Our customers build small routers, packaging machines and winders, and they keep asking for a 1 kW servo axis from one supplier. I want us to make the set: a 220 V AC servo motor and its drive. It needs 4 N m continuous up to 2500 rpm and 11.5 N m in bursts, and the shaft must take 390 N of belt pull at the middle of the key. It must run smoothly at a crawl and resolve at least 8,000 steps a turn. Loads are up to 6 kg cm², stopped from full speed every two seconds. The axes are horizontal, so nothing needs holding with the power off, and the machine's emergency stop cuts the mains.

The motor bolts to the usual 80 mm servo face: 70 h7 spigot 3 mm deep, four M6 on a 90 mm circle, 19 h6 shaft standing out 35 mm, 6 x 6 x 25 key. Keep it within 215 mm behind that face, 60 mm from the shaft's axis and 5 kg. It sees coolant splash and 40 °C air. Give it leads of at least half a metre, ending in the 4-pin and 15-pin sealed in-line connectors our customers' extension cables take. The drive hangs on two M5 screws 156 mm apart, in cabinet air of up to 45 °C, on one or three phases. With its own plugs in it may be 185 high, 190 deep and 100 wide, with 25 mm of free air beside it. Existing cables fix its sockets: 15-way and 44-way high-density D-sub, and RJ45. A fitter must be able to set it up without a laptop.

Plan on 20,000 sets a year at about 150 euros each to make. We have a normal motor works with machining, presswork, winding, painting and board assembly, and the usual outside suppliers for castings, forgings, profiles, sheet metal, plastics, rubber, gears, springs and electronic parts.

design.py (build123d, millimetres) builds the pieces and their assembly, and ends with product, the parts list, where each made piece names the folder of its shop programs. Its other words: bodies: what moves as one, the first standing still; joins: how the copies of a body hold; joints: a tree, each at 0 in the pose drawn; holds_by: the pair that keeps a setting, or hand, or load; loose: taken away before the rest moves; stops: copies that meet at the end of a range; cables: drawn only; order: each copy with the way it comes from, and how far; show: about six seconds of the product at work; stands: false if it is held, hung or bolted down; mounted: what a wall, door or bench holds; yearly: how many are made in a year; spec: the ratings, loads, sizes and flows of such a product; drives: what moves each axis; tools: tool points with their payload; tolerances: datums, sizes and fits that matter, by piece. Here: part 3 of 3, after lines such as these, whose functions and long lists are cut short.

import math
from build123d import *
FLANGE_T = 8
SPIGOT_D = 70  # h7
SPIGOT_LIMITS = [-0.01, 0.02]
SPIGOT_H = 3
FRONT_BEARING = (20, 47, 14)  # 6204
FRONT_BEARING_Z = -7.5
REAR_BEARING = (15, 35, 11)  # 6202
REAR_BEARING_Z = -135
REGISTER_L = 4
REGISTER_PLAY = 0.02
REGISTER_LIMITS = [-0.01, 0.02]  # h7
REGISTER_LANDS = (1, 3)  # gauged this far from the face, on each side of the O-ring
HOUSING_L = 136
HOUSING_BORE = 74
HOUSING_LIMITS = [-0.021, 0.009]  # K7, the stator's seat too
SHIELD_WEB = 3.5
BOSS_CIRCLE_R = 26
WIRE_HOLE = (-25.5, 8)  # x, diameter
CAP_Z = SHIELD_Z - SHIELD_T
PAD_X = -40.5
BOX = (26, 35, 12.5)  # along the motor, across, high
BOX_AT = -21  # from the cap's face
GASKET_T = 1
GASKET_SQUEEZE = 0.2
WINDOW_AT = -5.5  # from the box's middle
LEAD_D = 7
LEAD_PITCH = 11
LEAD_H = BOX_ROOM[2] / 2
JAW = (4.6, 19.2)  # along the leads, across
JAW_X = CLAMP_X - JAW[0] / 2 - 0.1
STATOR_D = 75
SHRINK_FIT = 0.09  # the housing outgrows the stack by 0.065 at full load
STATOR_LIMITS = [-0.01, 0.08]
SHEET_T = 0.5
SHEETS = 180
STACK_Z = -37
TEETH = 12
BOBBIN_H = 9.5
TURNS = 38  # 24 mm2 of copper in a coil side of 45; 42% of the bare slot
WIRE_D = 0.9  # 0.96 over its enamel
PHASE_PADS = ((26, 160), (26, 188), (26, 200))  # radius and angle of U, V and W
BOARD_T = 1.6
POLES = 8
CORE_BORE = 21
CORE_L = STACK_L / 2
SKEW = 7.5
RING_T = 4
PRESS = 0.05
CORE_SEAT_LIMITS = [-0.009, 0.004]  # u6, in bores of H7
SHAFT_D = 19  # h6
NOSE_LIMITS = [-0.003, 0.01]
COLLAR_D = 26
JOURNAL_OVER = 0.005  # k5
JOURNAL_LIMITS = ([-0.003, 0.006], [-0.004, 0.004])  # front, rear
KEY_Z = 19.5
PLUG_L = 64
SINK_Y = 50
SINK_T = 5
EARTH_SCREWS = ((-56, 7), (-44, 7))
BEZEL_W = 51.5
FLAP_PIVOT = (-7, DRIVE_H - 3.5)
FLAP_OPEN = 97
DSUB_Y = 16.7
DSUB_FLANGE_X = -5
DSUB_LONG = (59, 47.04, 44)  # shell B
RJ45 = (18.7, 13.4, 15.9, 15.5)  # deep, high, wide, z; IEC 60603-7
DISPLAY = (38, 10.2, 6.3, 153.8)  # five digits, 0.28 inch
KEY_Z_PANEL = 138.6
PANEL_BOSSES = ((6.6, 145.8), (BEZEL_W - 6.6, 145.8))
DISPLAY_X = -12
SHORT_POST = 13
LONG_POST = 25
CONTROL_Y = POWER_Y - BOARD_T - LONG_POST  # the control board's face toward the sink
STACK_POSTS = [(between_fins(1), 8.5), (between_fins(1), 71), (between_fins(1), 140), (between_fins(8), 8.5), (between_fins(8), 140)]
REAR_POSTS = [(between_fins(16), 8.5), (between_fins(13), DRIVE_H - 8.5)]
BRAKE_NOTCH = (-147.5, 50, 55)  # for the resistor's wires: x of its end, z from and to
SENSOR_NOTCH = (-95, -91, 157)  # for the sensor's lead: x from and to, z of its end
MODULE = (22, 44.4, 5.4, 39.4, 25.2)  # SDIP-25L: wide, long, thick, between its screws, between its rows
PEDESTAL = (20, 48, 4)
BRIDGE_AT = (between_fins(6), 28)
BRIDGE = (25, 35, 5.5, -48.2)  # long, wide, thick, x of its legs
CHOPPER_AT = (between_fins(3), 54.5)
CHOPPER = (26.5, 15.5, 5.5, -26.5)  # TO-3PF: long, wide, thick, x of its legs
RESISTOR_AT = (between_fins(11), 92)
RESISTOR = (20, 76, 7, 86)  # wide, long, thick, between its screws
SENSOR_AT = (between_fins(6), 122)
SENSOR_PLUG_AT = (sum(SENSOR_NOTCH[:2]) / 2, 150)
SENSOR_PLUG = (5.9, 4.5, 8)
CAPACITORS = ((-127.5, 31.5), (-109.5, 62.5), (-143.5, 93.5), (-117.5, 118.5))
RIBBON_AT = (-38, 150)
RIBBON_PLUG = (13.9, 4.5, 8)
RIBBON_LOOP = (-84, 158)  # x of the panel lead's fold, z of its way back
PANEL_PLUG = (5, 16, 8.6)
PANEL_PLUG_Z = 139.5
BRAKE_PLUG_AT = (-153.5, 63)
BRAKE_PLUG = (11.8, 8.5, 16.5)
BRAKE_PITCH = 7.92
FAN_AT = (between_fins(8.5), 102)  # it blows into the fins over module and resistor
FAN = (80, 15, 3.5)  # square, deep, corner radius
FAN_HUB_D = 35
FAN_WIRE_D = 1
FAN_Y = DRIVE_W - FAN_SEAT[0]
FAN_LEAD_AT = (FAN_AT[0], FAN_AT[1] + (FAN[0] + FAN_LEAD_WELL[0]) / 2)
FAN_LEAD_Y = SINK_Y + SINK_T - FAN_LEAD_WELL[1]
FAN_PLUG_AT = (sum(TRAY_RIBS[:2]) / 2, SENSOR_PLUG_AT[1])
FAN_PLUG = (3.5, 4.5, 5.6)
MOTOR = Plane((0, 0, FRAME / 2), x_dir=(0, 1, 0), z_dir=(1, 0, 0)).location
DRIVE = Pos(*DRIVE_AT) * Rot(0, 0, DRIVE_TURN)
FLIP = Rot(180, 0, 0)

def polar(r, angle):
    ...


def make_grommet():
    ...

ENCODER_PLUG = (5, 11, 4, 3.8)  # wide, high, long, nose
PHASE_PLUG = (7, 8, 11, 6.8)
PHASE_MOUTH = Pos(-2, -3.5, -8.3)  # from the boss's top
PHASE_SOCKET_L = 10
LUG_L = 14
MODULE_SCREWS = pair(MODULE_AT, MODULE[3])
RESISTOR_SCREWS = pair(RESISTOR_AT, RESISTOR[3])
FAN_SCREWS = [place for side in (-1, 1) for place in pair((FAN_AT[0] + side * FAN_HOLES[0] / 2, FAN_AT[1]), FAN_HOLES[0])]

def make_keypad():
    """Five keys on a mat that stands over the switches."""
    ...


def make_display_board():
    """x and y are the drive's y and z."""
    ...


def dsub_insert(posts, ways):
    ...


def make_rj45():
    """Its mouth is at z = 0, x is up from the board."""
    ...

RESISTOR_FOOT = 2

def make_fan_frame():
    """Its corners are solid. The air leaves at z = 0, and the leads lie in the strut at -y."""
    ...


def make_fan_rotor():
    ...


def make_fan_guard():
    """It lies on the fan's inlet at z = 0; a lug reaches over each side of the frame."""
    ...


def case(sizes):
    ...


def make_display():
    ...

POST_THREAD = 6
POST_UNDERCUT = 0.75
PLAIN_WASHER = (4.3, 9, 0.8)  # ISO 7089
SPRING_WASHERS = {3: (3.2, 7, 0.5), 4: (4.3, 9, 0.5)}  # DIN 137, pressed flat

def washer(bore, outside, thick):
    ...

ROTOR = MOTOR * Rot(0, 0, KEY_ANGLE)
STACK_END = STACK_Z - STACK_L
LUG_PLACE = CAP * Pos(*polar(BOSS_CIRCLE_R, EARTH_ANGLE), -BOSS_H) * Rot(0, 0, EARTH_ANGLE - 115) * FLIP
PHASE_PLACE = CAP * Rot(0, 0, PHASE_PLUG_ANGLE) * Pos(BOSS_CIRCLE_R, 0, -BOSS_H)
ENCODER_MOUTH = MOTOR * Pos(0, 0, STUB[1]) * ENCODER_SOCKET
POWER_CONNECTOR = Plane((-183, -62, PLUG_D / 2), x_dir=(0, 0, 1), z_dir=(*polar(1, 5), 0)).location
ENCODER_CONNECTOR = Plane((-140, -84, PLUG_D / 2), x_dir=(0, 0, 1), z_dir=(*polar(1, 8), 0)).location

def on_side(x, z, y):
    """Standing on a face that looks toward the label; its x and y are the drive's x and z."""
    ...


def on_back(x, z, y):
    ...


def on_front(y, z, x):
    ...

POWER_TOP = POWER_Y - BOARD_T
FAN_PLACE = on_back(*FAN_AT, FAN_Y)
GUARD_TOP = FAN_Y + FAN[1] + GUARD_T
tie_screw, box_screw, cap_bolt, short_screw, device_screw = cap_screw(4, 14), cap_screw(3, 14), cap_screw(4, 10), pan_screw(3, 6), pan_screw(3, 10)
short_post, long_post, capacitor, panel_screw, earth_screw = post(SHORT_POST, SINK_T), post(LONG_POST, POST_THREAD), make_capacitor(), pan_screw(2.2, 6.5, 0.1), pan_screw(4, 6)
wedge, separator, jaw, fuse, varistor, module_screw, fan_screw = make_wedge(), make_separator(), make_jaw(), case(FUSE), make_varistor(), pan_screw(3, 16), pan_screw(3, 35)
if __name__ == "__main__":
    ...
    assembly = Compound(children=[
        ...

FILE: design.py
        on_front(DSUB_Y, DSUB_LONG[0], DSUB_FLANGE_X) * dsub_insert(*DSUB_LONG[1:]),  # Command socket insert-1
        on_front(CONTROL_Y, RJ45[3], 0) * make_rj45(),  # Serial socket-1
        on_front(0, 0, DISPLAY_X - BOARD_T) * make_display_board(),  # Display board-1
        on_front(BEZEL_W / 2, DISPLAY[3], DISPLAY_X) * make_display(),  # LED display-1
        on_front(BEZEL_W / 2, KEY_Z_PANEL, DISPLAY_X) * make_keypad(),  # Keypad-1
        on_front(BEZEL_W / 2, PANEL_PLUG_Z, DISPLAY_X - BOARD_T) * FLIP * Rot(0, 0, 90) * case(PANEL_PLUG),  # Panel connector-1
        *[on_front(y, z, DISPLAY_X - BOARD_T) * FLIP * panel_screw for y, z in PANEL_BOSSES],  # Panel screw
        *[on_side(x, z, SINK_Y - PEDESTAL[2] - MODULE[2]) * module_screw for x, z in MODULE_SCREWS],  # Module screw
        on_side(*BRIDGE_AT, SINK_Y - BRIDGE[2]) * device_screw,  # Device screw-1
        on_side(*CHOPPER_AT, SINK_Y - CHOPPER[2]) * device_screw,  # Device screw-2
        *[on_side(x, z, SINK_Y - RESISTOR_FOOT) * short_screw for x, z in RESISTOR_SCREWS],  # Resistor screw
        *[on_side(x, z, POWER_TOP) * short_screw for x, z in REAR_POSTS],  # Power board screw
        *[on_side(x, z, CONTROL_Y - BOARD_T) * short_screw for x, z in STACK_POSTS],  # Control board screw
        *[on_back(x, z, SINK_Y + SINK_T) * washer(*PLAIN_WASHER) for x, z in EARTH_SCREWS],  # Earth washer
        *[on_back(x, z, SINK_Y + SINK_T + PLAIN_WASHER[2]) * washer(*SPRING_WASHERS[4]) for x, z in EARTH_SCREWS],  # Earth spring washer
        *[on_back(x, z, SINK_Y + SINK_T + PLAIN_WASHER[2] + SPRING_WASHERS[4][2]) * earth_screw for x, z in EARTH_SCREWS],  # Earth screw
        FAN_PLACE * make_fan_frame(),  # Fan frame-1
        FAN_PLACE * make_fan_rotor(),  # Fan rotor-1
        FAN_PLACE * Pos(0, 0, FAN[1]) * make_fan_guard(),  # Fan guard-1
        *[on_back(x, z, GUARD_TOP) * washer(*SPRING_WASHERS[3]) for x, z in FAN_SCREWS],  # Fan spring washer
        *[on_back(x, z, GUARD_TOP + SPRING_WASHERS[3][2]) * fan_screw for x, z in FAN_SCREWS],  # Fan screw
        on_side(*FAN_LEAD_AT, FAN_LEAD_Y) * make_grommet(),  # Wire grommet-2
        on_side(*FAN_PLUG_AT, POWER_TOP) * case(FAN_PLUG),  # Fan connector-1
    ])

# ================================================================ Product

FORWARD, BACKWARD, UP, LEFT, RIGHT = [1, 0, 0], [-1, 0, 0], [0, 0, 1], [0, -1, 0], [0, 1, 0]


def at(place, *point):
    return list((place * Pos(*point)).position)


def along(place, *way):
    return list((place * Pos(*way)).position - place.position)


FRONT, LABEL_SIDE, FIN_SIDE = along(DRIVE, 1, 0, 0), along(DRIVE, 0, -1, 0), along(DRIVE, 0, 1, 0)


def copies(name, count, first=1):
    return [f"{name}-{k}" for k in range(first, first + count)]


def put(names, way=None, travel=40, **more):
    return {"put": [names] if isinstance(names, str) else names, **({"from": way, "travel": travel} if way else {}), **more}


def diameters(*fits, **more):
    """Toleranced diameters round a piece's axis, each as (diameter, z, limits)."""
    return {"features": [{"at": [0, d / 2, z], "size": limits} for d, z, limits in fits], **more}


def made(folder, material, finish, **more):
    return {"folder": folder, "material": material, "finish": finish, **more}


def unit(name, material, finish, grams, **more):
    return {"bought": name, "material": material, "finish": finish, "grams": grams, **more}


def thread(d, pitch, start, end, male=False):
    return {"male": male, "d": d, "pitch": pitch, "from": list(start), "to": list(end)}


def standoff(length, stud, grams):
    threads = [thread(3, 0.5, (0, 0, -POST_UNDERCUT), (0, 0, -stud), True), thread(3, 0.5, (0, 0, length), (0, 0, length - POST_THREAD))]
    return unit(f"male-female hexagon standoff M3 x {length} + {stud}, 5.5 across flats, brass", "brass", "brass", grams, threads=threads)

def cable(d, finish, place, points, first=None, last=None, straight_ends=False):
    """A smooth run through points, which are given in place's coordinates."""
    spots = [Vector(at(place, *p)) for p in points]
    steps = [(b - a).normalized() for a, b in zip(spots, spots[1:])]
    ways = [Vector(along(place, *first)) if first else steps[0], *(a + b for a, b in zip(steps, steps[1:])), Vector(along(place, *last)) if last else steps[-1]]
    if straight_ends:
        ways[1], ways[-2] = ways[0], ways[-1]
    return {"d": d, "finish": finish, "through": [["frame", list(spot), list(way.normalized())] for spot, way in zip(spots, ways)]}


def wire(d, finish, place, points, leg=20):
    """Straight runs between points in place's coordinates; each bend begins as far before its corner as it can, leg at most."""
    spots = [Vector(at(place, *p)) for p in points]
    steps = [b - a for a, b in zip(spots, spots[1:])]
    ways = [step.normalized() for step in steps]
    room = [step.length / (1 if k in (0, len(steps) - 1) else 2) for k, step in enumerate(steps)]
    run = [(spots[0], ways[0])]
    for k, corner in enumerate(spots[1:-1]):
        reach = min(leg, *room[k:k + 2])
        run += [(corner - ways[k] * reach, ways[k]), (corner + ways[k + 1] * reach, ways[k + 1])]
    run = [run[0], *(b for a, b in zip(run, run[1:]) if min((b[0] - a[0]).length, (b[0] - spots[-1]).length) > 0.3), (spots[-1], ways[-1])]
    return {"d": d, "finish": finish, "through": [["frame", list(spot), list(way)] for spot, way in run]}


def beside(path, offset):
    """The corners of one core of a bundle that follows the path."""
    spots = [Vector(p) for p in path]
    ways = [(b - a).normalized() for a, b in zip(spots, spots[1:])]
    core = [spots[0] + Vector(offset)]
    for corner, a, b in zip(spots[1:], ways, [*ways[1:], ways[-1]]):
        core.append(core[-1] + a * ((corner - core[-1]).dot(a + b) / a.dot(a + b)))
    return [tuple(p) for p in core]


WEDGES, SEPARATORS = copies("Slot wedge", TEETH), copies("Phase separator", TEETH)
LAMINATIONS, LINERS, COILS, MAGNETS = copies("Stator lamination", SHEETS), copies("Slot liner", TEETH), copies("Stator coil", TEETH), copies("Rotor magnet", 2 * POLES)
ENCODER_UNIT = "optical hollow-shaft encoder 37 mm, 2500 lines, index and U V W tracks, 5 V 150 mA, with spring tether"
FAN_UNIT = "brushless axial fan 80 x 80 x 15, 5 V 1.5 W, 3000 rpm, 54 m3/h, 35 Pa, with locked-rotor protection"
SMALL_SOCKET, LONG_SOCKET = "D-sub HD15 right-angle socket with jack posts", "D-sub HD44 right-angle socket with jack posts"
ON_POWER_BOARD = [*copies("Bus capacitor", len(CAPACITORS)), *copies("Line fuse", 3), *copies("Varistor", 3), "Inrush resistor-1", "Inrush relay-1", "Gate supply-1", "Gate timer-1", "Logic supply-1",
                  *copies("Current transducer", 2), "Stacking header-1", "Resistor connector-1", "Sensor connector-1", "Fan connector-1"]
UNDER_POWER_BOARD = ["Power module-1", "Rectifier-1", "Brake transistor-1", "Earth strap-1", "Mains header-1", "Motor header-1"]
ON_CONTROL_BOARD = ["Stacking socket-1", "Ribbon connector-1", "Encoder socket-1", "Command socket-1", "Serial socket-1"]
SHELL_GREY = "#2a2c31 plastic"

# The two leads lie tied in a figure of eight, each from its connector to the box.
POWER_HANK = [
    (-73, -63, 20), (-58, -57, 19), (-41, -49, 12), (-24, -53, 5), (-11, -70, 4), (-14, -87, 4), (-27, -97, 6), (-47, -97, 9), (-67, -90, 18), (-85, -77, 28), (-115, -66, 28),
    (-131, -75, 29), (-135, -93, 29), (-123, -109, 27), (-104, -111, 21), (-88, -102, 13), (-75, -91, 12), (-64, -79, 18), (-55, -69, 20), (-39, -61, 19), (-16, -65, 17),
    (-3, -91, 12), (-9, -109, 19), (-26, -113, 28), (-62, -86, 31), (-97, -62, 24), (-119, -56, 27), (-141, -50, 32)]
ENCODER_HANK = [
    (-62, -77, 12), (-36, -88, 14), (-20, -79, 11), (-18, -58, 11), (-37, -44, 17), (-56, -52, 25), (-63, -76, 26), (-62, -100, 23), (-68, -121, 31), (-83, -128, 37),
    (-100, -123, 40), (-109, -108, 39), (-105, -93, 36), (-93, -85, 33), (-74, -87, 30), (-63, -94, 29), (-32, -112, 22), (-16, -107, 18), (-9, -93, 16), (-14, -77, 17),
    (-30, -67, 21), (-49, -70, 26), (-64, -76, 33), (-81, -77, 38), (-109, -64, 39), (-137, -50, 44)]
TIE_X = -72
TIE_LOOP = [(-62, 15), (-58.5, 21), (-64, 30.5), (-75, 40.5), (-90, 34), (-93, 22), (-91, 10), (-75, 8), (-62, 14)]
TIE_ENDS = [(0, -93, 22), (-2, -97, 21), (-6, -99, 22), (-10, -99, 25)]
CORES_X, CORES_Z = PAD_X - GASKET_T + GASKET_SQUEEZE - LEAD_H, CAP_Z + BOX_AT + JAW_X - JAW[0] / 2 - 0.5  # where the sheaths end, behind the jaws
WINDOW_Z = CAP_Z + BOX_AT + WINDOW_AT
PHASE_BOARD_Z = STACK_END - BOBBIN_H - BOARD_T


def lead(connector, hank, side):
    """0.6 to 0.7 m of sheathed lead, from inside its connector's gland to behind the jaws."""
    y = side * LEAD_PITCH / 2
    points = [at(connector, 0, 0, PLUG_L - 10), at(connector, 0, 0, PLUG_L), *hank, at(MOTOR, CORES_X, y, CAP_Z + BOX_AT + BOX[0] / 2), at(MOTOR, CORES_X, y, CORES_Z)]
    return cable(LEAD_D, "black rubber", Pos(), points, along(connector, 0, 0, 1), BACKWARD, straight_ends=True)


def in_motor(place, *point):
    return at(MOTOR.inverse() * place, *point)


# Under the cap each lead's cores lie round the encoder, 130 to 180 long: the cap stands 80 off while they are plugged and the lug is screwed down.
CORE_PLACES = [(0.85, 0.85), (0.85, -0.85), (-0.85, 0.85), (-0.85, -0.85)]  # U, V, W and earth
CORE_COLOURS = ("red plastic", "blue plastic", "black plastic")
LOOP_R, LOOP_Z = 29.5, WINDOW_Z - 2.5
PLUG_BACK, PLUG_TURN = (in_motor(PHASE_PLACE * PHASE_MOUTH, 0, PHASE_PLUG[2] + y, 0) for y in (0, 7))
POWER_LOOP = [(CORES_X, -LEAD_PITCH / 2, CORES_Z), (CORES_X, -LEAD_PITCH / 2, LOOP_Z), *[(*polar(LOOP_R, a), LOOP_Z) for a in (187, 225, 270, 315, 360)], (*PLUG_TURN[:2], LOOP_Z), PLUG_TURN, PLUG_BACK]
STATOR_TAILS = [(WIRE_HOLE[0], 0, CAP_Z + SHIELD_WEB + 3), (WIRE_HOLE[0], 0, PLUG_BACK[2]), *[(*polar(BOSS_CIRCLE_R, a), PLUG_BACK[2]) for a in (235, 290)],
                *(in_motor(PHASE_PLACE * PHASE_MOUTH, 0, -PHASE_SOCKET_L - y, 0) for y in (5, 0))]


def stator_wire(pad, offset, finish):
    """From the phase board through the shield's grommet; its crimped contact then snaps into the phase socket."""
    return wire(1.6, finish, MOTOR, [(*polar(*pad), PHASE_BOARD_Z), *beside(STATOR_TAILS, offset)])


def earth_core():
    end, turn = (in_motor(LUG_PLACE, LUG_L + x, 0, 1.8) for x in (0, 6))
    loop = beside(POWER_LOOP, CORE_PLACES[3])[:-3]
    z = loop[-1][2] - 1
    return wire(1.6, "green plastic", MOTOR, [*loop, (*polar(LOOP_R, 55), z), (*turn[:2], z), turn, end])


def encoder_cores():
    end, turn = (in_motor(ENCODER_MOUTH, 0, ENCODER_PLUG[2] + y, 0) for y in (0, 6))
    y, z = LEAD_PITCH / 2, CORES_Z - 8.5
    return wire(2.6, "grey plastic", MOTOR, [(CORES_X, y, CORES_Z), (CORES_X, y, z), (*polar(24, 170), z + 1), *[(*polar(23, a), end[2]) for a in (125, 80, 35, -10, -55)], turn, end])


def resistor_wire(side):
    """From the resistor's lower end through the notch in the power board, and down into its plug."""
    (x, z), y, notch = RESISTOR_AT, SINK_Y - 5, sum(BRAKE_NOTCH[1:]) / 2
    plug_x, plug_z, top = BRAKE_PLUG_AT[0] - side * BRAKE_PITCH / 2, BRAKE_PLUG_AT[1], POWER_TOP - BRAKE_PLUG[2]
    low = notch - 15 - 2 * side
    points = [(x + 5 * side, y, z - RESISTOR[1] / 2), (x + 5 * side, y, low), (plug_x, y, low), (plug_x, y, notch), (plug_x, top - 6, notch - 2), (plug_x, top - 6, plug_z), (plug_x, top, plug_z)]
    return wire(1.8, "white rubber", DRIVE, points, 7)


def sensor_lead():
    (x, z), (plug_x, plug_z) = SENSOR_AT, SENSOR_PLUG_AT
    y, notch, top = SINK_Y - 1.8, SENSOR_NOTCH[2] + 2.5, POWER_TOP - SENSOR_PLUG[2]
    points = [(x, y, z + LUG_L), (x, y - 4, notch), (plug_x, y - 4, notch), (plug_x, top - 5, notch), (plug_x, top - 5, plug_z), (plug_x, top, plug_z)]
    return wire(1.4, "black plastic", DRIVE, points, 6)


def fan_wire(side, finish):
    """From the fan's hub through the sink's grommet and, beside the sensor's lead, the notch in the power board, and down into its plug."""
    (x, z), (plug_x, plug_z), notch_x = FAN_LEAD_AT, FAN_PLUG_AT, SENSOR_PLUG_AT[0]
    strut, under, notch, top = FAN_Y + FAN_WIRE_D / 2 + 0.2, SINK_Y - SHORT_POST / 2, SENSOR_NOTCH[2] + 1, POWER_TOP - FAN_PLUG[2]
    points = [(x, strut, FAN_AT[1] + FAN_HUB_D / 2), (x, strut, z), (x, under, z), (notch_x, under, notch), (notch_x, top - 5, notch), (plug_x, top - 5, plug_z), (plug_x, top, plug_z)]
    return wire(FAN_WIRE_D, finish, DRIVE, beside(points, (side * (FAN_WIRE_D + 0.1) / 2, 0, 0)), 6)


def panel_wire(offset):
    """One of the six cores to the panel, 130 long and folded: the bezel stands 100 off while it is plugged."""
    (x, z), y, (fold, back) = RIBBON_AT, BEZEL_W / 2 + offset, RIBBON_LOOP
    end, bend = DISPLAY_X - BOARD_T - PANEL_PLUG[2], 3.3
    points = [(x + offset, CONTROL_Y + RIBBON_PLUG[2], z), (x + offset, y + 1, z), (fold, y + 1, z), (fold, y + 1, back), (end - bend, y, back), (end - bend, y, PANEL_PLUG_Z), (end, y, PANEL_PLUG_Z)]
    return wire(0.9, "grey plastic", DRIVE, points, bend)


# Rails
#   mains      220 V AC, 9.5 A on one phase (S and another line) or 5 A on three: mains plug R, S, T and PE, a 16 A fuse and a varistor in each line; the cabinet's contactor, dropped by its stop button or the alarm output's relay, cuts it
#   earth      PE of both plugs, by two inner planes and the earth strap to the sink and its two earth screws; the power lead's core ends on a bare boss of the rear shield
#   bus        310 V DC, 3.9 A (13 A peak): 40 A rectifier, 4 x 470 uF with 2.3 A of ripple each on one phase; the processor closes the inrush relay on a full bus, and opens it 30 ms after the mains has gone
#   gates      15 V, 0.2 A: gate supply, on the bus's minus; feeds the power module, the gate timer, both brake choppers and the relay
#   logic      5 V, 2 A: logic supply, insulated from the mains; feeds the fan too; 3.3 V, 0.2 A from it on the control board
#   inputs     12 to 24 V from the machine, 7 mA each, and pulse and direction at 5 or 24 V: command socket, through optocouplers
#   outputs    four Darlington optocouplers, 24 V 50 mA each; encoder A, B and Z from a line driver, and Z as an open collector: command socket
# Loads and sensors
#   motor      4.4 A rated, 13.8 A peak: power module (18 A, trips at 27 A), motor plug U, V, W and PE (15 A), the user's extension, power connector (25 A), power lead 4 x 0.75 mm2, phase plug, phase board
#   encoder    5 V, 150 mA, A, B, Z, U, V and W as pairs: line receivers, encoder socket, the user's extension, encoder connector, shielded encoder lead, encoder plug
#   resistor   47 ohm with a thermal fuse, 8 A in pulses: its own chopper (on at 375 V, trip at 395 V), resistor connector, two wires
#              a larger one, 25 ohm or more, 15 A: P and BK of the mains plug, brake transistor; a parameter chooses which of the two choppers works
#   sensors    two current transducers (5 V, 20 mA each), the bus voltage's converter (10 Hz a volt; the drive trips if its pulses stop), the mains detector and the sink sensor (trip at 85 C): power board, through the stacking header
#   fan        5 V, 0.3 A (0.6 A at the start), with its driver in its hub: resettable fuse of 1.1 A on the power board, fan connector, two wires; it runs while the drive has power, and the sink sensor trips the drive if it fails
#   stop       enable, home and both limit switches are inputs, and alarm is an output, of the command socket; there is no holding brake
#              each half-wave at the mains detector restarts the gate timer, which blocks the power module's gates 0.1 s after the last
#   panel      5 V, 0.1 A and a serial line: six cores from the control board
# As delivered, the motor is not plugged to the drive: the two extension cables are the user's.
CABLES = [
    lead(POWER_CONNECTOR, POWER_HANK, -1),
    lead(ENCODER_CONNECTOR, ENCODER_HANK, 1),
    cable(1.5, "black plastic", Pos(TIE_X), [(0, y, z) for y, z in TIE_LOOP]),
    cable(1.5, "black plastic", Pos(TIE_X), TIE_ENDS),
    *[stator_wire(pad, polar(1.2, 90 + 120 * k), finish) for k, (pad, finish) in enumerate(zip(PHASE_PADS, CORE_COLOURS))],
    *[wire(1.6, finish, MOTOR, beside(POWER_LOOP, offset)) for offset, finish in zip(CORE_PLACES, CORE_COLOURS)],
    earth_core(),
    encoder_cores(),
    *[resistor_wire(side) for side in (-1, 1)],
    sensor_lead(),
    *[panel_wire(2 * k - 5) for k in range(6)],
    fan_wire(-1, "red plastic"),
    fan_wire(1, "black plastic"),
]

product = {
    "name": "1 kW AC servo motor with drive",
    "yearly": 20000,
    "pieces": {
        "Housing": made("housing", "aluminium 6063-T6", "black paint"),
        "Front flange": made("front_flange", "aluminium A380", "aluminium", inside="black paint"),  # coated black all over but for its turned faces
        "Rear shield": made("rear_shield", "aluminium A380", "black paint"),
        "Encoder cap": made("encoder_cap", "aluminium A380", "black paint"),
        "Cable box": made("cable_box", "aluminium A380", "black paint"),
        "Box gasket": made("box_gasket", "rubber NBR", "black rubber"),
        "Lead clamp": made("lead_clamp", "rubber NBR", "black rubber"),
        "Lead jaw": made("lead_jaw", "PA6-GF30 V0", "black plastic"),
        "Stator lamination": made("stator_lamination", "electrical steel M400-50A", "steel"),
        "Bobbin ring": made("bobbin_ring", "PBT-GF30 V0", "white plastic"),
        "Phase board": made("phase_board", "FR4", "green"),
        "Shaft": made("shaft", "steel C45", "bright steel"),
        "Rotor core": made("rotor_core", "sintered steel", "steel"),
        "Balance ring": made("balance_ring", "brass C360", "brass"),
        "Shipping sleeve": made("shipping_sleeve", "LDPE", "#e4e4ec plastic", flexible=True),  # translucent
        "Motor label": made("motor_label", "PET", "#a9adb8 plastic"),
        "Heat sink": made("heat_sink", "aluminium 6063-T6", "aluminium"),
        "Module pedestal": made("module_pedestal", "aluminium 6063-T6", "aluminium"),
        "Earth strap": made("earth_strap", "brass C260", "tin"),
        "Insulating tray": made("insulating_tray", "PC-ABS V0", "black plastic"),
        "Shell": made("shell", "PC-ABS V0", SHELL_GREY),
        "Bezel": made("bezel", "PC-ABS V0", SHELL_GREY),
        "Panel cover": made("panel_cover", "PC", "#33353c plastic", flexible=True),  # smoked, so that the lit digits show; only its ears spring
        "Keypad": made("keypad", "silicone", "grey rubber"),
        "Drive label": made("drive_label", "PET", "#ececf4 plastic"),
        "Power board": made("power_board", "FR4", "green"),
        "Control board": made("control_board", "FR4", "green"),
        "Display board": made("display_board", "FR4", "green"),
        "Slot liner": unit("slot liner, aramid paper 0.25 mm, class F", "aramid paper", "#e8dcb0 plastic", 0.8, flexible=True),
        "Slot wedge": unit("slot wedge, glass-epoxy strip 5.8 x 0.5, class F", "glass fibre", "#b9b27a plastic", 0.5, flexible=True),
        "Phase separator": unit("phase separator, aramid paper 0.25 mm, class F", "aramid paper", "#e8dcb0 plastic", 0.3, flexible=True),
        "Stator coil": unit(f"enamelled copper wire {WIRE_D} mm, class F, {TURNS} turns", "copper", "copper", 48),
        "Rotor magnet": unit("arc magnet, neodymium N45SH, 45 x 12 x 3.5", "neodymium", "nickel", 12.4),
        "Magnet band": unit("glass-fibre banding tape 0.2 mm, resin-wetted", "glass fibre", "#b9b27a plastic", 4),
        "Key": unit("parallel key DIN6885 A 6 x 6 x 25, steel C45", "steel C45", "bright steel", 6.7),
        "Front bearing inner ring": {"bought": "BEARING 6204", "grams": 36},
        "Front bearing outer ring": {"bought": "BEARING 6204", "grams": 70},
        "Rear bearing inner ring": {"bought": "BEARING 6202", "grams": 15},
        "Rear bearing outer ring": {"bought": "BEARING 6202", "grams": 30},
        "Bore circlip": unit("bore circlip DIN 472 47 x 1.75, groove 49.5 x 1.85", "spring steel", "blackened spring steel", 6.5, flexible=True),
        "Shaft circlip": unit("shaft circlip DIN 471 20 x 1.2, groove 19 x 1.3", "spring steel", "blackened spring steel", 1.3, flexible=True),
        "Wave washer": unit("wave spring washer for bearing 6202, 34.6 x 29 x 0.4, 3 high when free, 60 N at 1.7", "spring steel", "bright steel", 0.9, flexible=True),
        "Shaft seal": unit("rotary shaft seal 20 x 35 x 7, type A, nbr", "rubber", "black rubber", 10),
        "Flange O-ring": {"bought": "ORING 72x1"},
        "Shield O-ring": {"bought": "ORING 73x1"},
        "Cap O-ring": {"bought": "ORING 65x1.5"},
        "Wire grommet": unit("push-in rubber grommet, hole 8, bore 6, nbr", "rubber", "black rubber", 0.2),
        "Encoder body": unit(ENCODER_UNIT, "aluminium", "dark grey plastic", 40),
        "Encoder hub": unit(ENCODER_UNIT, "brass", "brass", 20),
        "Encoder plug": unit("keyed crimp plug, 2 x 8 ways, pitch 1, latching", "PA6", "white plastic", 0.5),
        "Phase socket": unit("keyed wire-to-wire socket with screw foot, 2 x 2 ways, pitch 3, 600 V 12 A", "PA6", "black plastic", 1.2),
        "Phase plug": unit("keyed wire-to-wire plug, 2 x 2 ways, pitch 3, 600 V 12 A, latching", "PA6", "black plastic", 1),
        "Earth lug": unit("ring terminal 1.5 mm2, M3, tinned copper", "copper", "tin", 0.8),
        "Power connector": unit("waterproof in-line connector 21 mm, 4 pins, 500 V 25 A", "PA6", "black plastic", 32),
        "Encoder connector": unit("waterproof in-line connector 21 mm, 15 pins, 5 A", "PA6", "black plastic", 32),
        "Power module": unit("IGBT module STGIPS20K60, six switches, 600 V 18 A, 40 A in pulses", "epoxy", "black plastic", 13),
        "Rectifier": unit("three-phase bridge rectifier GUO40-08NO1, 800 V 40 A", "epoxy", "black plastic", 9),
        "Brake transistor": unit("IGBT STGFW30V60DF, 600 V 30 A, insulated TO-3PF", "epoxy", "black plastic", 6),
        "Braking resistor": unit("aluminium-cased braking resistor 47 ohm 50 W with thermal fuse for 450 V DC", "aluminium", "aluminium", 45),
        "Sink sensor": unit("NTC thermistor 10 k in an M3 ring lug, with double-insulated lead", "copper", "tin", 0.8),
        "Sensor connector": unit("keyed wire connector PH, 2 ways, header with plug", "PA6", "white plastic", 0.3),
        "Fan frame": unit(FAN_UNIT, "PBT-GF30 V0", "black plastic", 35),
        "Fan rotor": unit(FAN_UNIT, "PBT-GF30 V0", "black plastic", 23),
        "Fan guard": unit("finger guard for an 80 mm fan, gaps under 6", "PBT-GF30 V0", "black plastic", 11),
        "Fan connector": unit("keyed wire connector ZH, 2 ways, 1 A, header with plug", "PA6", "white plastic", 0.2),
        "Line fuse": unit("surface-mount ceramic fuse UMT-H, 16 A slow, 250 V", "ceramic", "white plastic", 1.4),
        "Varistor": unit("disc varistor S10K175, two in series between lines", "epoxy", "blue plastic", 1.5),
        "Inrush resistor": unit("cemented wire-wound resistor 47 ohm 9 W", "ceramic", "white plastic", 8),
        "Bus capacitor": unit("snap-in electrolytic capacitor 470 uF 400 V, 35 x 30, ripple 1.7 A at 105 C and 3.6 A at 60 C", "aluminium", "#1c2440 plastic", 42),
        "Inrush relay": unit("board relay G2RL-1A, 12 A 250 V, coil 12 V", "PBT", "black plastic", 12),
        "Gate supply": unit("board power supply module IRM-03-15, 15 V 3 W", "epoxy", "black plastic", 22),
        "Gate timer": unit("retriggerable monostable CD4538B, SO-16, set to 0.1 s", "epoxy", "black plastic", 0.2),
        "Logic supply": unit("board power supply module IRM-10-5, 5 V 10 W", "epoxy", "black plastic", 35),
        "Current transducer": unit("Hall current transducer HO 8-NP, 8 A rated, 20 A range, 5 V", "PBT", "blue plastic", 6),
        "Stacking header": unit("stacking pin header 2 x 12, pitch 2.54, 25 high", "brass", "gold", 3),
        "Stacking socket": unit("pin socket 2 x 12, pitch 2.54", "PBT", "black plastic", 2),
        "Ribbon connector": unit("keyed wire connector PH, 6 ways, header with plug", "PA6", "white plastic", 0.7),
        "Panel connector": unit("keyed wire connector PH, 6 ways, surface-mount header with plug", "PA6", "white plastic", 0.8),
        "Resistor connector": unit("keyed wire connector VH, 2 ways, pitch 7.92, 10 A, header with plug", "PA6", "white plastic", 2),
        "Mains header": unit("terminal block header, pitch 7.62, 6 ways, 400 V 15 A, screw flanges", "PA6", "#b4b4b8 plastic", 6),
        "Motor header": unit("terminal block header, pitch 7.62, 4 ways, 400 V 15 A, screw flanges", "PA6", "#b4b4b8 plastic", 4),
        "Mains plug": unit("terminal block plug, pitch 7.62, 6 ways, 400 V 15 A, screw flanges", "PA6", "#b4b2b8 plastic", 14),
        "Motor plug": unit("terminal block plug, pitch 7.62, 4 ways, 400 V 15 A, screw flanges", "PA6", "#b4b2b8 plastic", 10),
        "Encoder socket": unit(SMALL_SOCKET, "steel", "nickel", 9),
        "Encoder socket insert": unit(SMALL_SOCKET, "PBT", "black plastic", 0.1),
        "Command socket": unit(LONG_SOCKET, "steel", "nickel", 17),
        "Command socket insert": unit(LONG_SOCKET, "PBT", "black plastic", 0.2),
        "Serial socket": unit("shielded RJ45 socket, right-angle", "brass", "nickel", 5, inside="black plastic"),
        "LED display": unit("seven-segment LED display, 5 digits, 0.28 inch, red, common cathode, surface mount", "epoxy", "black plastic", 3),
        "Short standoff": standoff(SHORT_POST, SINK_T, 2.8),
        "Long standoff": standoff(LONG_POST, POST_THREAD, 5.6),
        # the motor's socket screws and tether screws carry a locking patch
        **{name: {"bought": size, "finish": "zinc steel"} for name, size in (
            ("Flange screw", "ISO4762 M4x14"), ("Shield screw", "ISO4762 M4x14"), ("Cap screw", "ISO4762 M4x10"), ("Box screw", "ISO4762 M3x14"), ("Encoder bolt", "ISO4762 M3x16"),
            ("Tether screw", "ISO7045 M3x6"), ("Lug screw", "ISO7045 M3x6"), ("Device screw", "ISO7045 M3x10"), ("Resistor screw", "ISO7045 M3x6"), ("Power board screw", "ISO7045 M3x6"),
            ("Control board screw", "ISO7045 M3x6"), ("Panel screw", "TAPPING 2.2x6.5"), ("Earth screw", "ISO7045 M4x6"), ("Earth washer", "ISO7089 M4"),
            ("Earth spring washer", "DIN137 M4"), ("Lug spring washer", "DIN137 M3"), ("Socket screw", "ISO7045 M3x6"), ("Module screw", "ISO7045 M3x16"), ("Sensor screw", "ISO7045 M3x6"),
            ("Strap screw", "ISO7045 M4x6"), ("Strap spring washer", "DIN137 M4"), ("Fan screw", "ISO7045 M3x35"), ("Fan spring washer", "DIN137 M3"))},
    },
    "bodies": {
        "frame": ["Housing-1"],
        "rotor": ["Shaft-1", *copies("Rotor core", 2), *MAGNETS, "Magnet band-1", *copies("Balance ring", 2), "Key-1", "Front bearing inner ring-1", "Rear bearing inner ring-1", "Shaft circlip-1", "Encoder hub-1", "Encoder bolt-1"],
        "sleeve": ["Shipping sleeve-1"],
        "cover": ["Panel cover-1"],
        "fan": ["Fan rotor-1"],
    },
    "joins": [
        *[[sheet, after, "weld"] for sheet, after in zip(LAMINATIONS, LAMINATIONS[1:])],  # three laser seams along the ridges in the rim
        *[[sheet, "Housing-1", "press"] for sheet in LAMINATIONS],  # shrunk in at 170 C, on retaining compound
        *[[liner, LAMINATIONS[0], "glue"] for liner in LINERS],  # the varnish bonds liners, wedges, separators, coils and rings to the whole stack
        *[[wedge, liner, "glue"] for wedge, liner in zip(WEDGES, LINERS)],
        *[[separator, coil, "glue"] for separator, coil in zip(SEPARATORS, COILS)],
        *[[coil, "Bobbin ring-1", "glue"] for coil in COILS],
        *[[coil, "Phase board-1", "solder"] for coil in COILS],
        ["Bobbin ring-1", LAMINATIONS[0], "glue"], ["Bobbin ring-2", LAMINATIONS[-1], "glue"],
        *[[part, "Shaft-1", "press"] for part in (*copies("Rotor core", 2), *copies("Balance ring", 2), "Key-1", "Front bearing inner ring-1", "Rear bearing inner ring-1")],
        *[[magnet, f"Rotor core-{k // POLES + 1}", "glue"] for k, magnet in enumerate(MAGNETS)],
        ["Magnet band-1", MAGNETS[0], "glue"],  # its resin bonds it to all the magnets
        ["Shaft seal-1", "Front flange-1", "press"], ["Wire grommet-1", "Rear shield-1", "press"], ["Wire grommet-2", "Heat sink-1", "press"],
        ["Motor label-1", "Housing-1", "glue"], ["Drive label-1", "Shell-1", "glue"],
        *[[part, "Power board-1", "solder"] for part in ON_POWER_BOARD + UNDER_POWER_BOARD],
        *[[part, "Control board-1", "solder"] for part in ON_CONTROL_BOARD],
        ["LED display-1", "Display board-1", "solder"], ["Panel connector-1", "Display board-1", "solder"],
        ["Phase plug-1", "Phase socket-1", "press"], ["Encoder plug-1", "Encoder body-1", "press"],  # plugged in, and locked by their own latches
        ["Mains plug-1", "Mains header-1", "press"], ["Motor plug-1", "Motor header-1", "press"],  # plugged in, and locked by their own flange screws
        ["Shell-1", "Insulating tray-1", "snap"], ["Bezel-1", "Shell-1", "snap"],
    ],
    "joints": [
        {"name": "shaft", "type": "hinge", "on": "frame", "moves": "rotor", "at": at(MOTOR, 0, 0, FRONT_BEARING_Z), "axis": FORWARD},
        {"name": "sleeve", "type": "slide", "on": "rotor", "moves": "sleeve", "at": at(MOTOR, 0, 0, KEY_Z), "axis": FORWARD, "range": [0, 45], "loose": True},  # it grips the shaft, and is pulled off before use
        {"name": "cover", "type": "hinge", "on": "frame", "moves": "cover", "at": at(DRIVE, FLAP_PIVOT[0], BEZEL_W / 2, FLAP_PIVOT[1]), "axis": LABEL_SIDE, "range": [0, FLAP_OPEN], "holds_by": ["Panel cover-1", "Bezel-1"]},
        {"name": "fan", "type": "hinge", "on": "frame", "moves": "fan", "at": at(FAN_PLACE, 0, 0, 0), "axis": FIN_SIDE},
    ],
    "stops": [{"joint": "cover", "at": FLAP_OPEN, "between": ["Panel cover-1", "Bezel-1"]}],
    # Hot, 4.4 A give 4 N m at the shaft and 13.8 A give 11.6 N m; the EMF is 143 V between lines at 2500 rpm. A phase has 1.3 ohm at 120 C and carries 6.9 A/mm2:
    # 75 W in the copper and about 32 W in iron and seal warm the winding by 86 K at an estimated 0.8 K/W, where class F allows 105.
    "drives": [{"joint": "shaft", "by": ["Stator coil-1", "Rotor magnet-1"], "rated": 4, "peak": 11.5, "speed": 15000, "brake": False}],
    "tools": [{"on": "Shaft-1", "at": at(MOTOR, 0, 0, KEY_Z), "payload_kg": 39}],
    "tolerances": {
        "Housing": diameters((HOUSING_BORE, -REGISTER_L, HOUSING_LIMITS), (STATOR_D, -HOUSING_L / 2, HOUSING_LIMITS)),
        "Stator lamination": diameters((STATOR_D + SHRINK_FIT, SHEET_T / 2, STATOR_LIMITS)),
        "Front flange": diameters((SPIGOT_D, SPIGOT_H / 2, SPIGOT_LIMITS), *[(HOUSING_BORE - REGISTER_PLAY, -FLANGE_T - z, REGISTER_LIMITS) for z in REGISTER_LANDS]),
        "Rear shield": diameters(*[(STATOR_D - REGISTER_PLAY, z, REGISTER_LIMITS) for z in REGISTER_LANDS]),
        "Shaft": diameters(
            (SHAFT_D, KEY_Z, NOSE_LIMITS), (CORE_BORE + PRESS, STACK_Z - CORE_L, CORE_SEAT_LIMITS),
            (FRONT_BEARING[0] + JOURNAL_OVER, FRONT_BEARING_Z - FRONT_BEARING[2] / 2, JOURNAL_LIMITS[0]),
            (REAR_BEARING[0] + JOURNAL_OVER, REAR_BEARING_Z - REAR_BEARING[2] / 2, JOURNAL_LIMITS[1]),
            datums=[[0, COLLAR_D / 2 - 1, FRONT_BEARING_Z - FRONT_BEARING[2]], [0, CORE_BORE / 2, STACK_Z - CORE_L]]),  # the front bearing's shoulder and the cores' seat
        "Rotor core": diameters((CORE_BORE, CORE_L / 2, "H7")),
        "Balance ring": diameters((CORE_BORE, RING_T / 2, "H7")),
    },
    "cables": CABLES,
    "order": [  # all that lies on the sink for cooling goes on thermal paste, and the leads come with the box
        # the sheets drop from the die onto a mandrel that keys into their slots, and are pressed and welded there
        {"group": "pack", "steps": [put(LAMINATIONS[0]), *[put(sheet, BACKWARD, 5) for sheet in LAMINATIONS[1:]]]},
        {"group": "stator", "steps": [
            put("@pack"), put("Bobbin ring-1", FORWARD, 10), put("Bobbin ring-2", BACKWARD, 10), put(LINERS, BACKWARD, 110),
            *[put(coil, in_place="wound") for coil in COILS], put(WEDGES, BACKWARD, 110), put(SEPARATORS, BACKWARD, 110), put("Phase board-1", BACKWARD, 10)]},
        {"group": "rotor", "steps": [
            put("Shaft-1"), *[put(part, BACKWARD, 140) for part in ("Balance ring-1", "Rotor core-1", "Rotor core-2", "Balance ring-2")],
            *[put(magnet, along(ROTOR, *polar(1, 360 * k / POLES + SKEW * (k // POLES)), 0), 10) for k, magnet in enumerate(MAGNETS)],
            put("Magnet band-1", in_place="wound"), put(["Rear bearing inner ring-1", "Rear bearing outer ring-1"], BACKWARD)]},
        {"group": "front end", "steps": [
            put("Front flange-1"), put("Flange O-ring-1", BACKWARD, 25), put(["Front bearing inner ring-1", "Front bearing outer ring-1"], BACKWARD, 25), put("Bore circlip-1", BACKWARD, 10),
            put("@rotor", BACKWARD, 70), put("Shaft circlip-1", FORWARD, 50), put("Shaft seal-1", FORWARD, 45)]},
        # the mandrel that lowers the stator into the hot housing clocks it by its slots
        put("Housing-1"), put("@stator", BACKWARD, 125), put("@front end", FORWARD, 170), put(copies("Flange screw", 4), FORWARD, 25),
        {"group": "rear end", "steps": [put("Rear shield-1"), put("Wave washer-1", FORWARD, 20), put("Shield O-ring-1", FORWARD, 15), put("Cap O-ring-1", BACKWARD, 10), put("Wire grommet-1", BACKWARD, 15)]},
        put("@rear end", BACKWARD), put(copies("Shield screw", 4), BACKWARD, 25),
        put(["Encoder body-1", "Encoder hub-1"], BACKWARD, 20), put("Encoder bolt-1", BACKWARD, 25), put(copies("Tether screw", 2), BACKWARD), put("Phase socket-1", BACKWARD), put("Socket screw-1", BACKWARD),
        {"group": "box", "steps": [put("Cable box-1"), *[put(part, RIGHT, 15) for part in ("Lead clamp-1", "Lead jaw-1", "Lead jaw-2")]]},
        {"group": "cap with leads", "steps": [put("Encoder cap-1"), put("Box gasket-1", LEFT, 10), put("@box", LEFT, 15), put(copies("Box screw", 4), LEFT, 20)]},
        # lug and plugs hang from the cap on their cores, and are fitted while it stands off
        *[put(part, BACKWARD) for part in ("Earth lug-1", "Lug spring washer-1", "Lug screw-1")],
        put("Phase plug-1", along(PHASE_PLACE, 0, 1, 0), 10), put("Encoder plug-1", along(ENCODER_MOUTH, 0, 1, 0), 10),
        put("@cap with leads", BACKWARD), put(copies("Cap screw", 4), BACKWARD, 50), put("Key-1", along(ROTOR, 1, 0, 0), 10), put("Motor label-1", LEFT, 5),
        put(["Power connector-1", "Encoder connector-1"], BACKWARD, 70), put("Shipping sleeve-1", FORWARD),
        {"group": "power stage", "steps": [put("Power board-1"), put(ON_POWER_BOARD, LABEL_SIDE), put(UNDER_POWER_BOARD, FIN_SIDE)]},
        {"group": "control stage", "steps": [put("Control board-1"), put(ON_CONTROL_BOARD + ["Encoder socket insert-1", "Command socket insert-1"], FIN_SIDE)]},
        {"group": "display", "steps": [put("Display board-1"), put("LED display-1", FRONT, 10), put("Panel connector-1", along(DRIVE, -1, 0, 0), 10)]},
        {"group": "front", "steps": [
            put("Bezel-1"), *[put(part, along(DRIVE, -1, 0, 0), 30) for part in ("Keypad-1", "@display", copies("Panel screw", 2))], put("Panel cover-1", FRONT, 15)]},
        {"group": "drive", "steps": [
            put("Heat sink-1"), *[put(copies(name, 2), FIN_SIDE, 20) for name in ("Earth washer", "Earth spring washer")], put(copies("Earth screw", 2), FIN_SIDE, 25),
            # the fan's plug passes the grommet and the tray, and is pushed in with the sensor's
            *[put(part, FIN_SIDE) for part in ("Wire grommet-2", ["Fan frame-1", "Fan rotor-1"], "Fan guard-1", copies("Fan spring washer", 4), copies("Fan screw", 4))],
            *[put(part, LABEL_SIDE, 90) for part in (
                "Insulating tray-1", "Module pedestal-1", "Sink sensor-1", "Sensor screw-1", "Braking resistor-1", copies("Resistor screw", 2), copies("Short standoff", 7), "@power stage",
                copies("Module screw", 2), copies("Device screw", 2), "Strap spring washer-1", "Strap screw-1", copies("Power board screw", 2),
                copies("Long standoff", 5), "@control stage", copies("Control board screw", 5), "Shell-1")],
            # the panel lead comes plugged to the control board, and reaches out of the shell to the display board
            put("@front", FRONT), put(["Mains plug-1", "Motor plug-1"], FRONT, 15), put("Drive label-1", LABEL_SIDE, 5)]},
        put("@drive", UP, 100),
    ],
    "show": [
        {"move": {"sleeve": 45, "cover": 90}, "seconds": 1.2},
        {"light": True, "seconds": 0.4},
        {"move": {"shaft": 90, "fan": 360}, "seconds": 0.6},
        {"move": {"shaft": -180, "fan": 840}, "seconds": 0.8},
        {"move": {"shaft": 1440, "fan": 2640}, "seconds": 3, "steady": True},
    ],
    "stands": False,
    "mounted": ["Front flange-1", "Heat sink-1"],
    "spec": {
        "grams": 5600,  # 4.1 kg of motor and an estimated 1.5 kg of drive
        "volts": 220, "watts": 1000,
        "mates": [["Front flange-1", "PCD 90"]],
        "loads": [{"joint": "shaft", "newton_metres": 11.5}, {"on": "Shaft-1", "newtons": 390, "way": [0, 0, -1], "at": at(MOTOR, 0, 0, KEY_Z)}],
    },
}
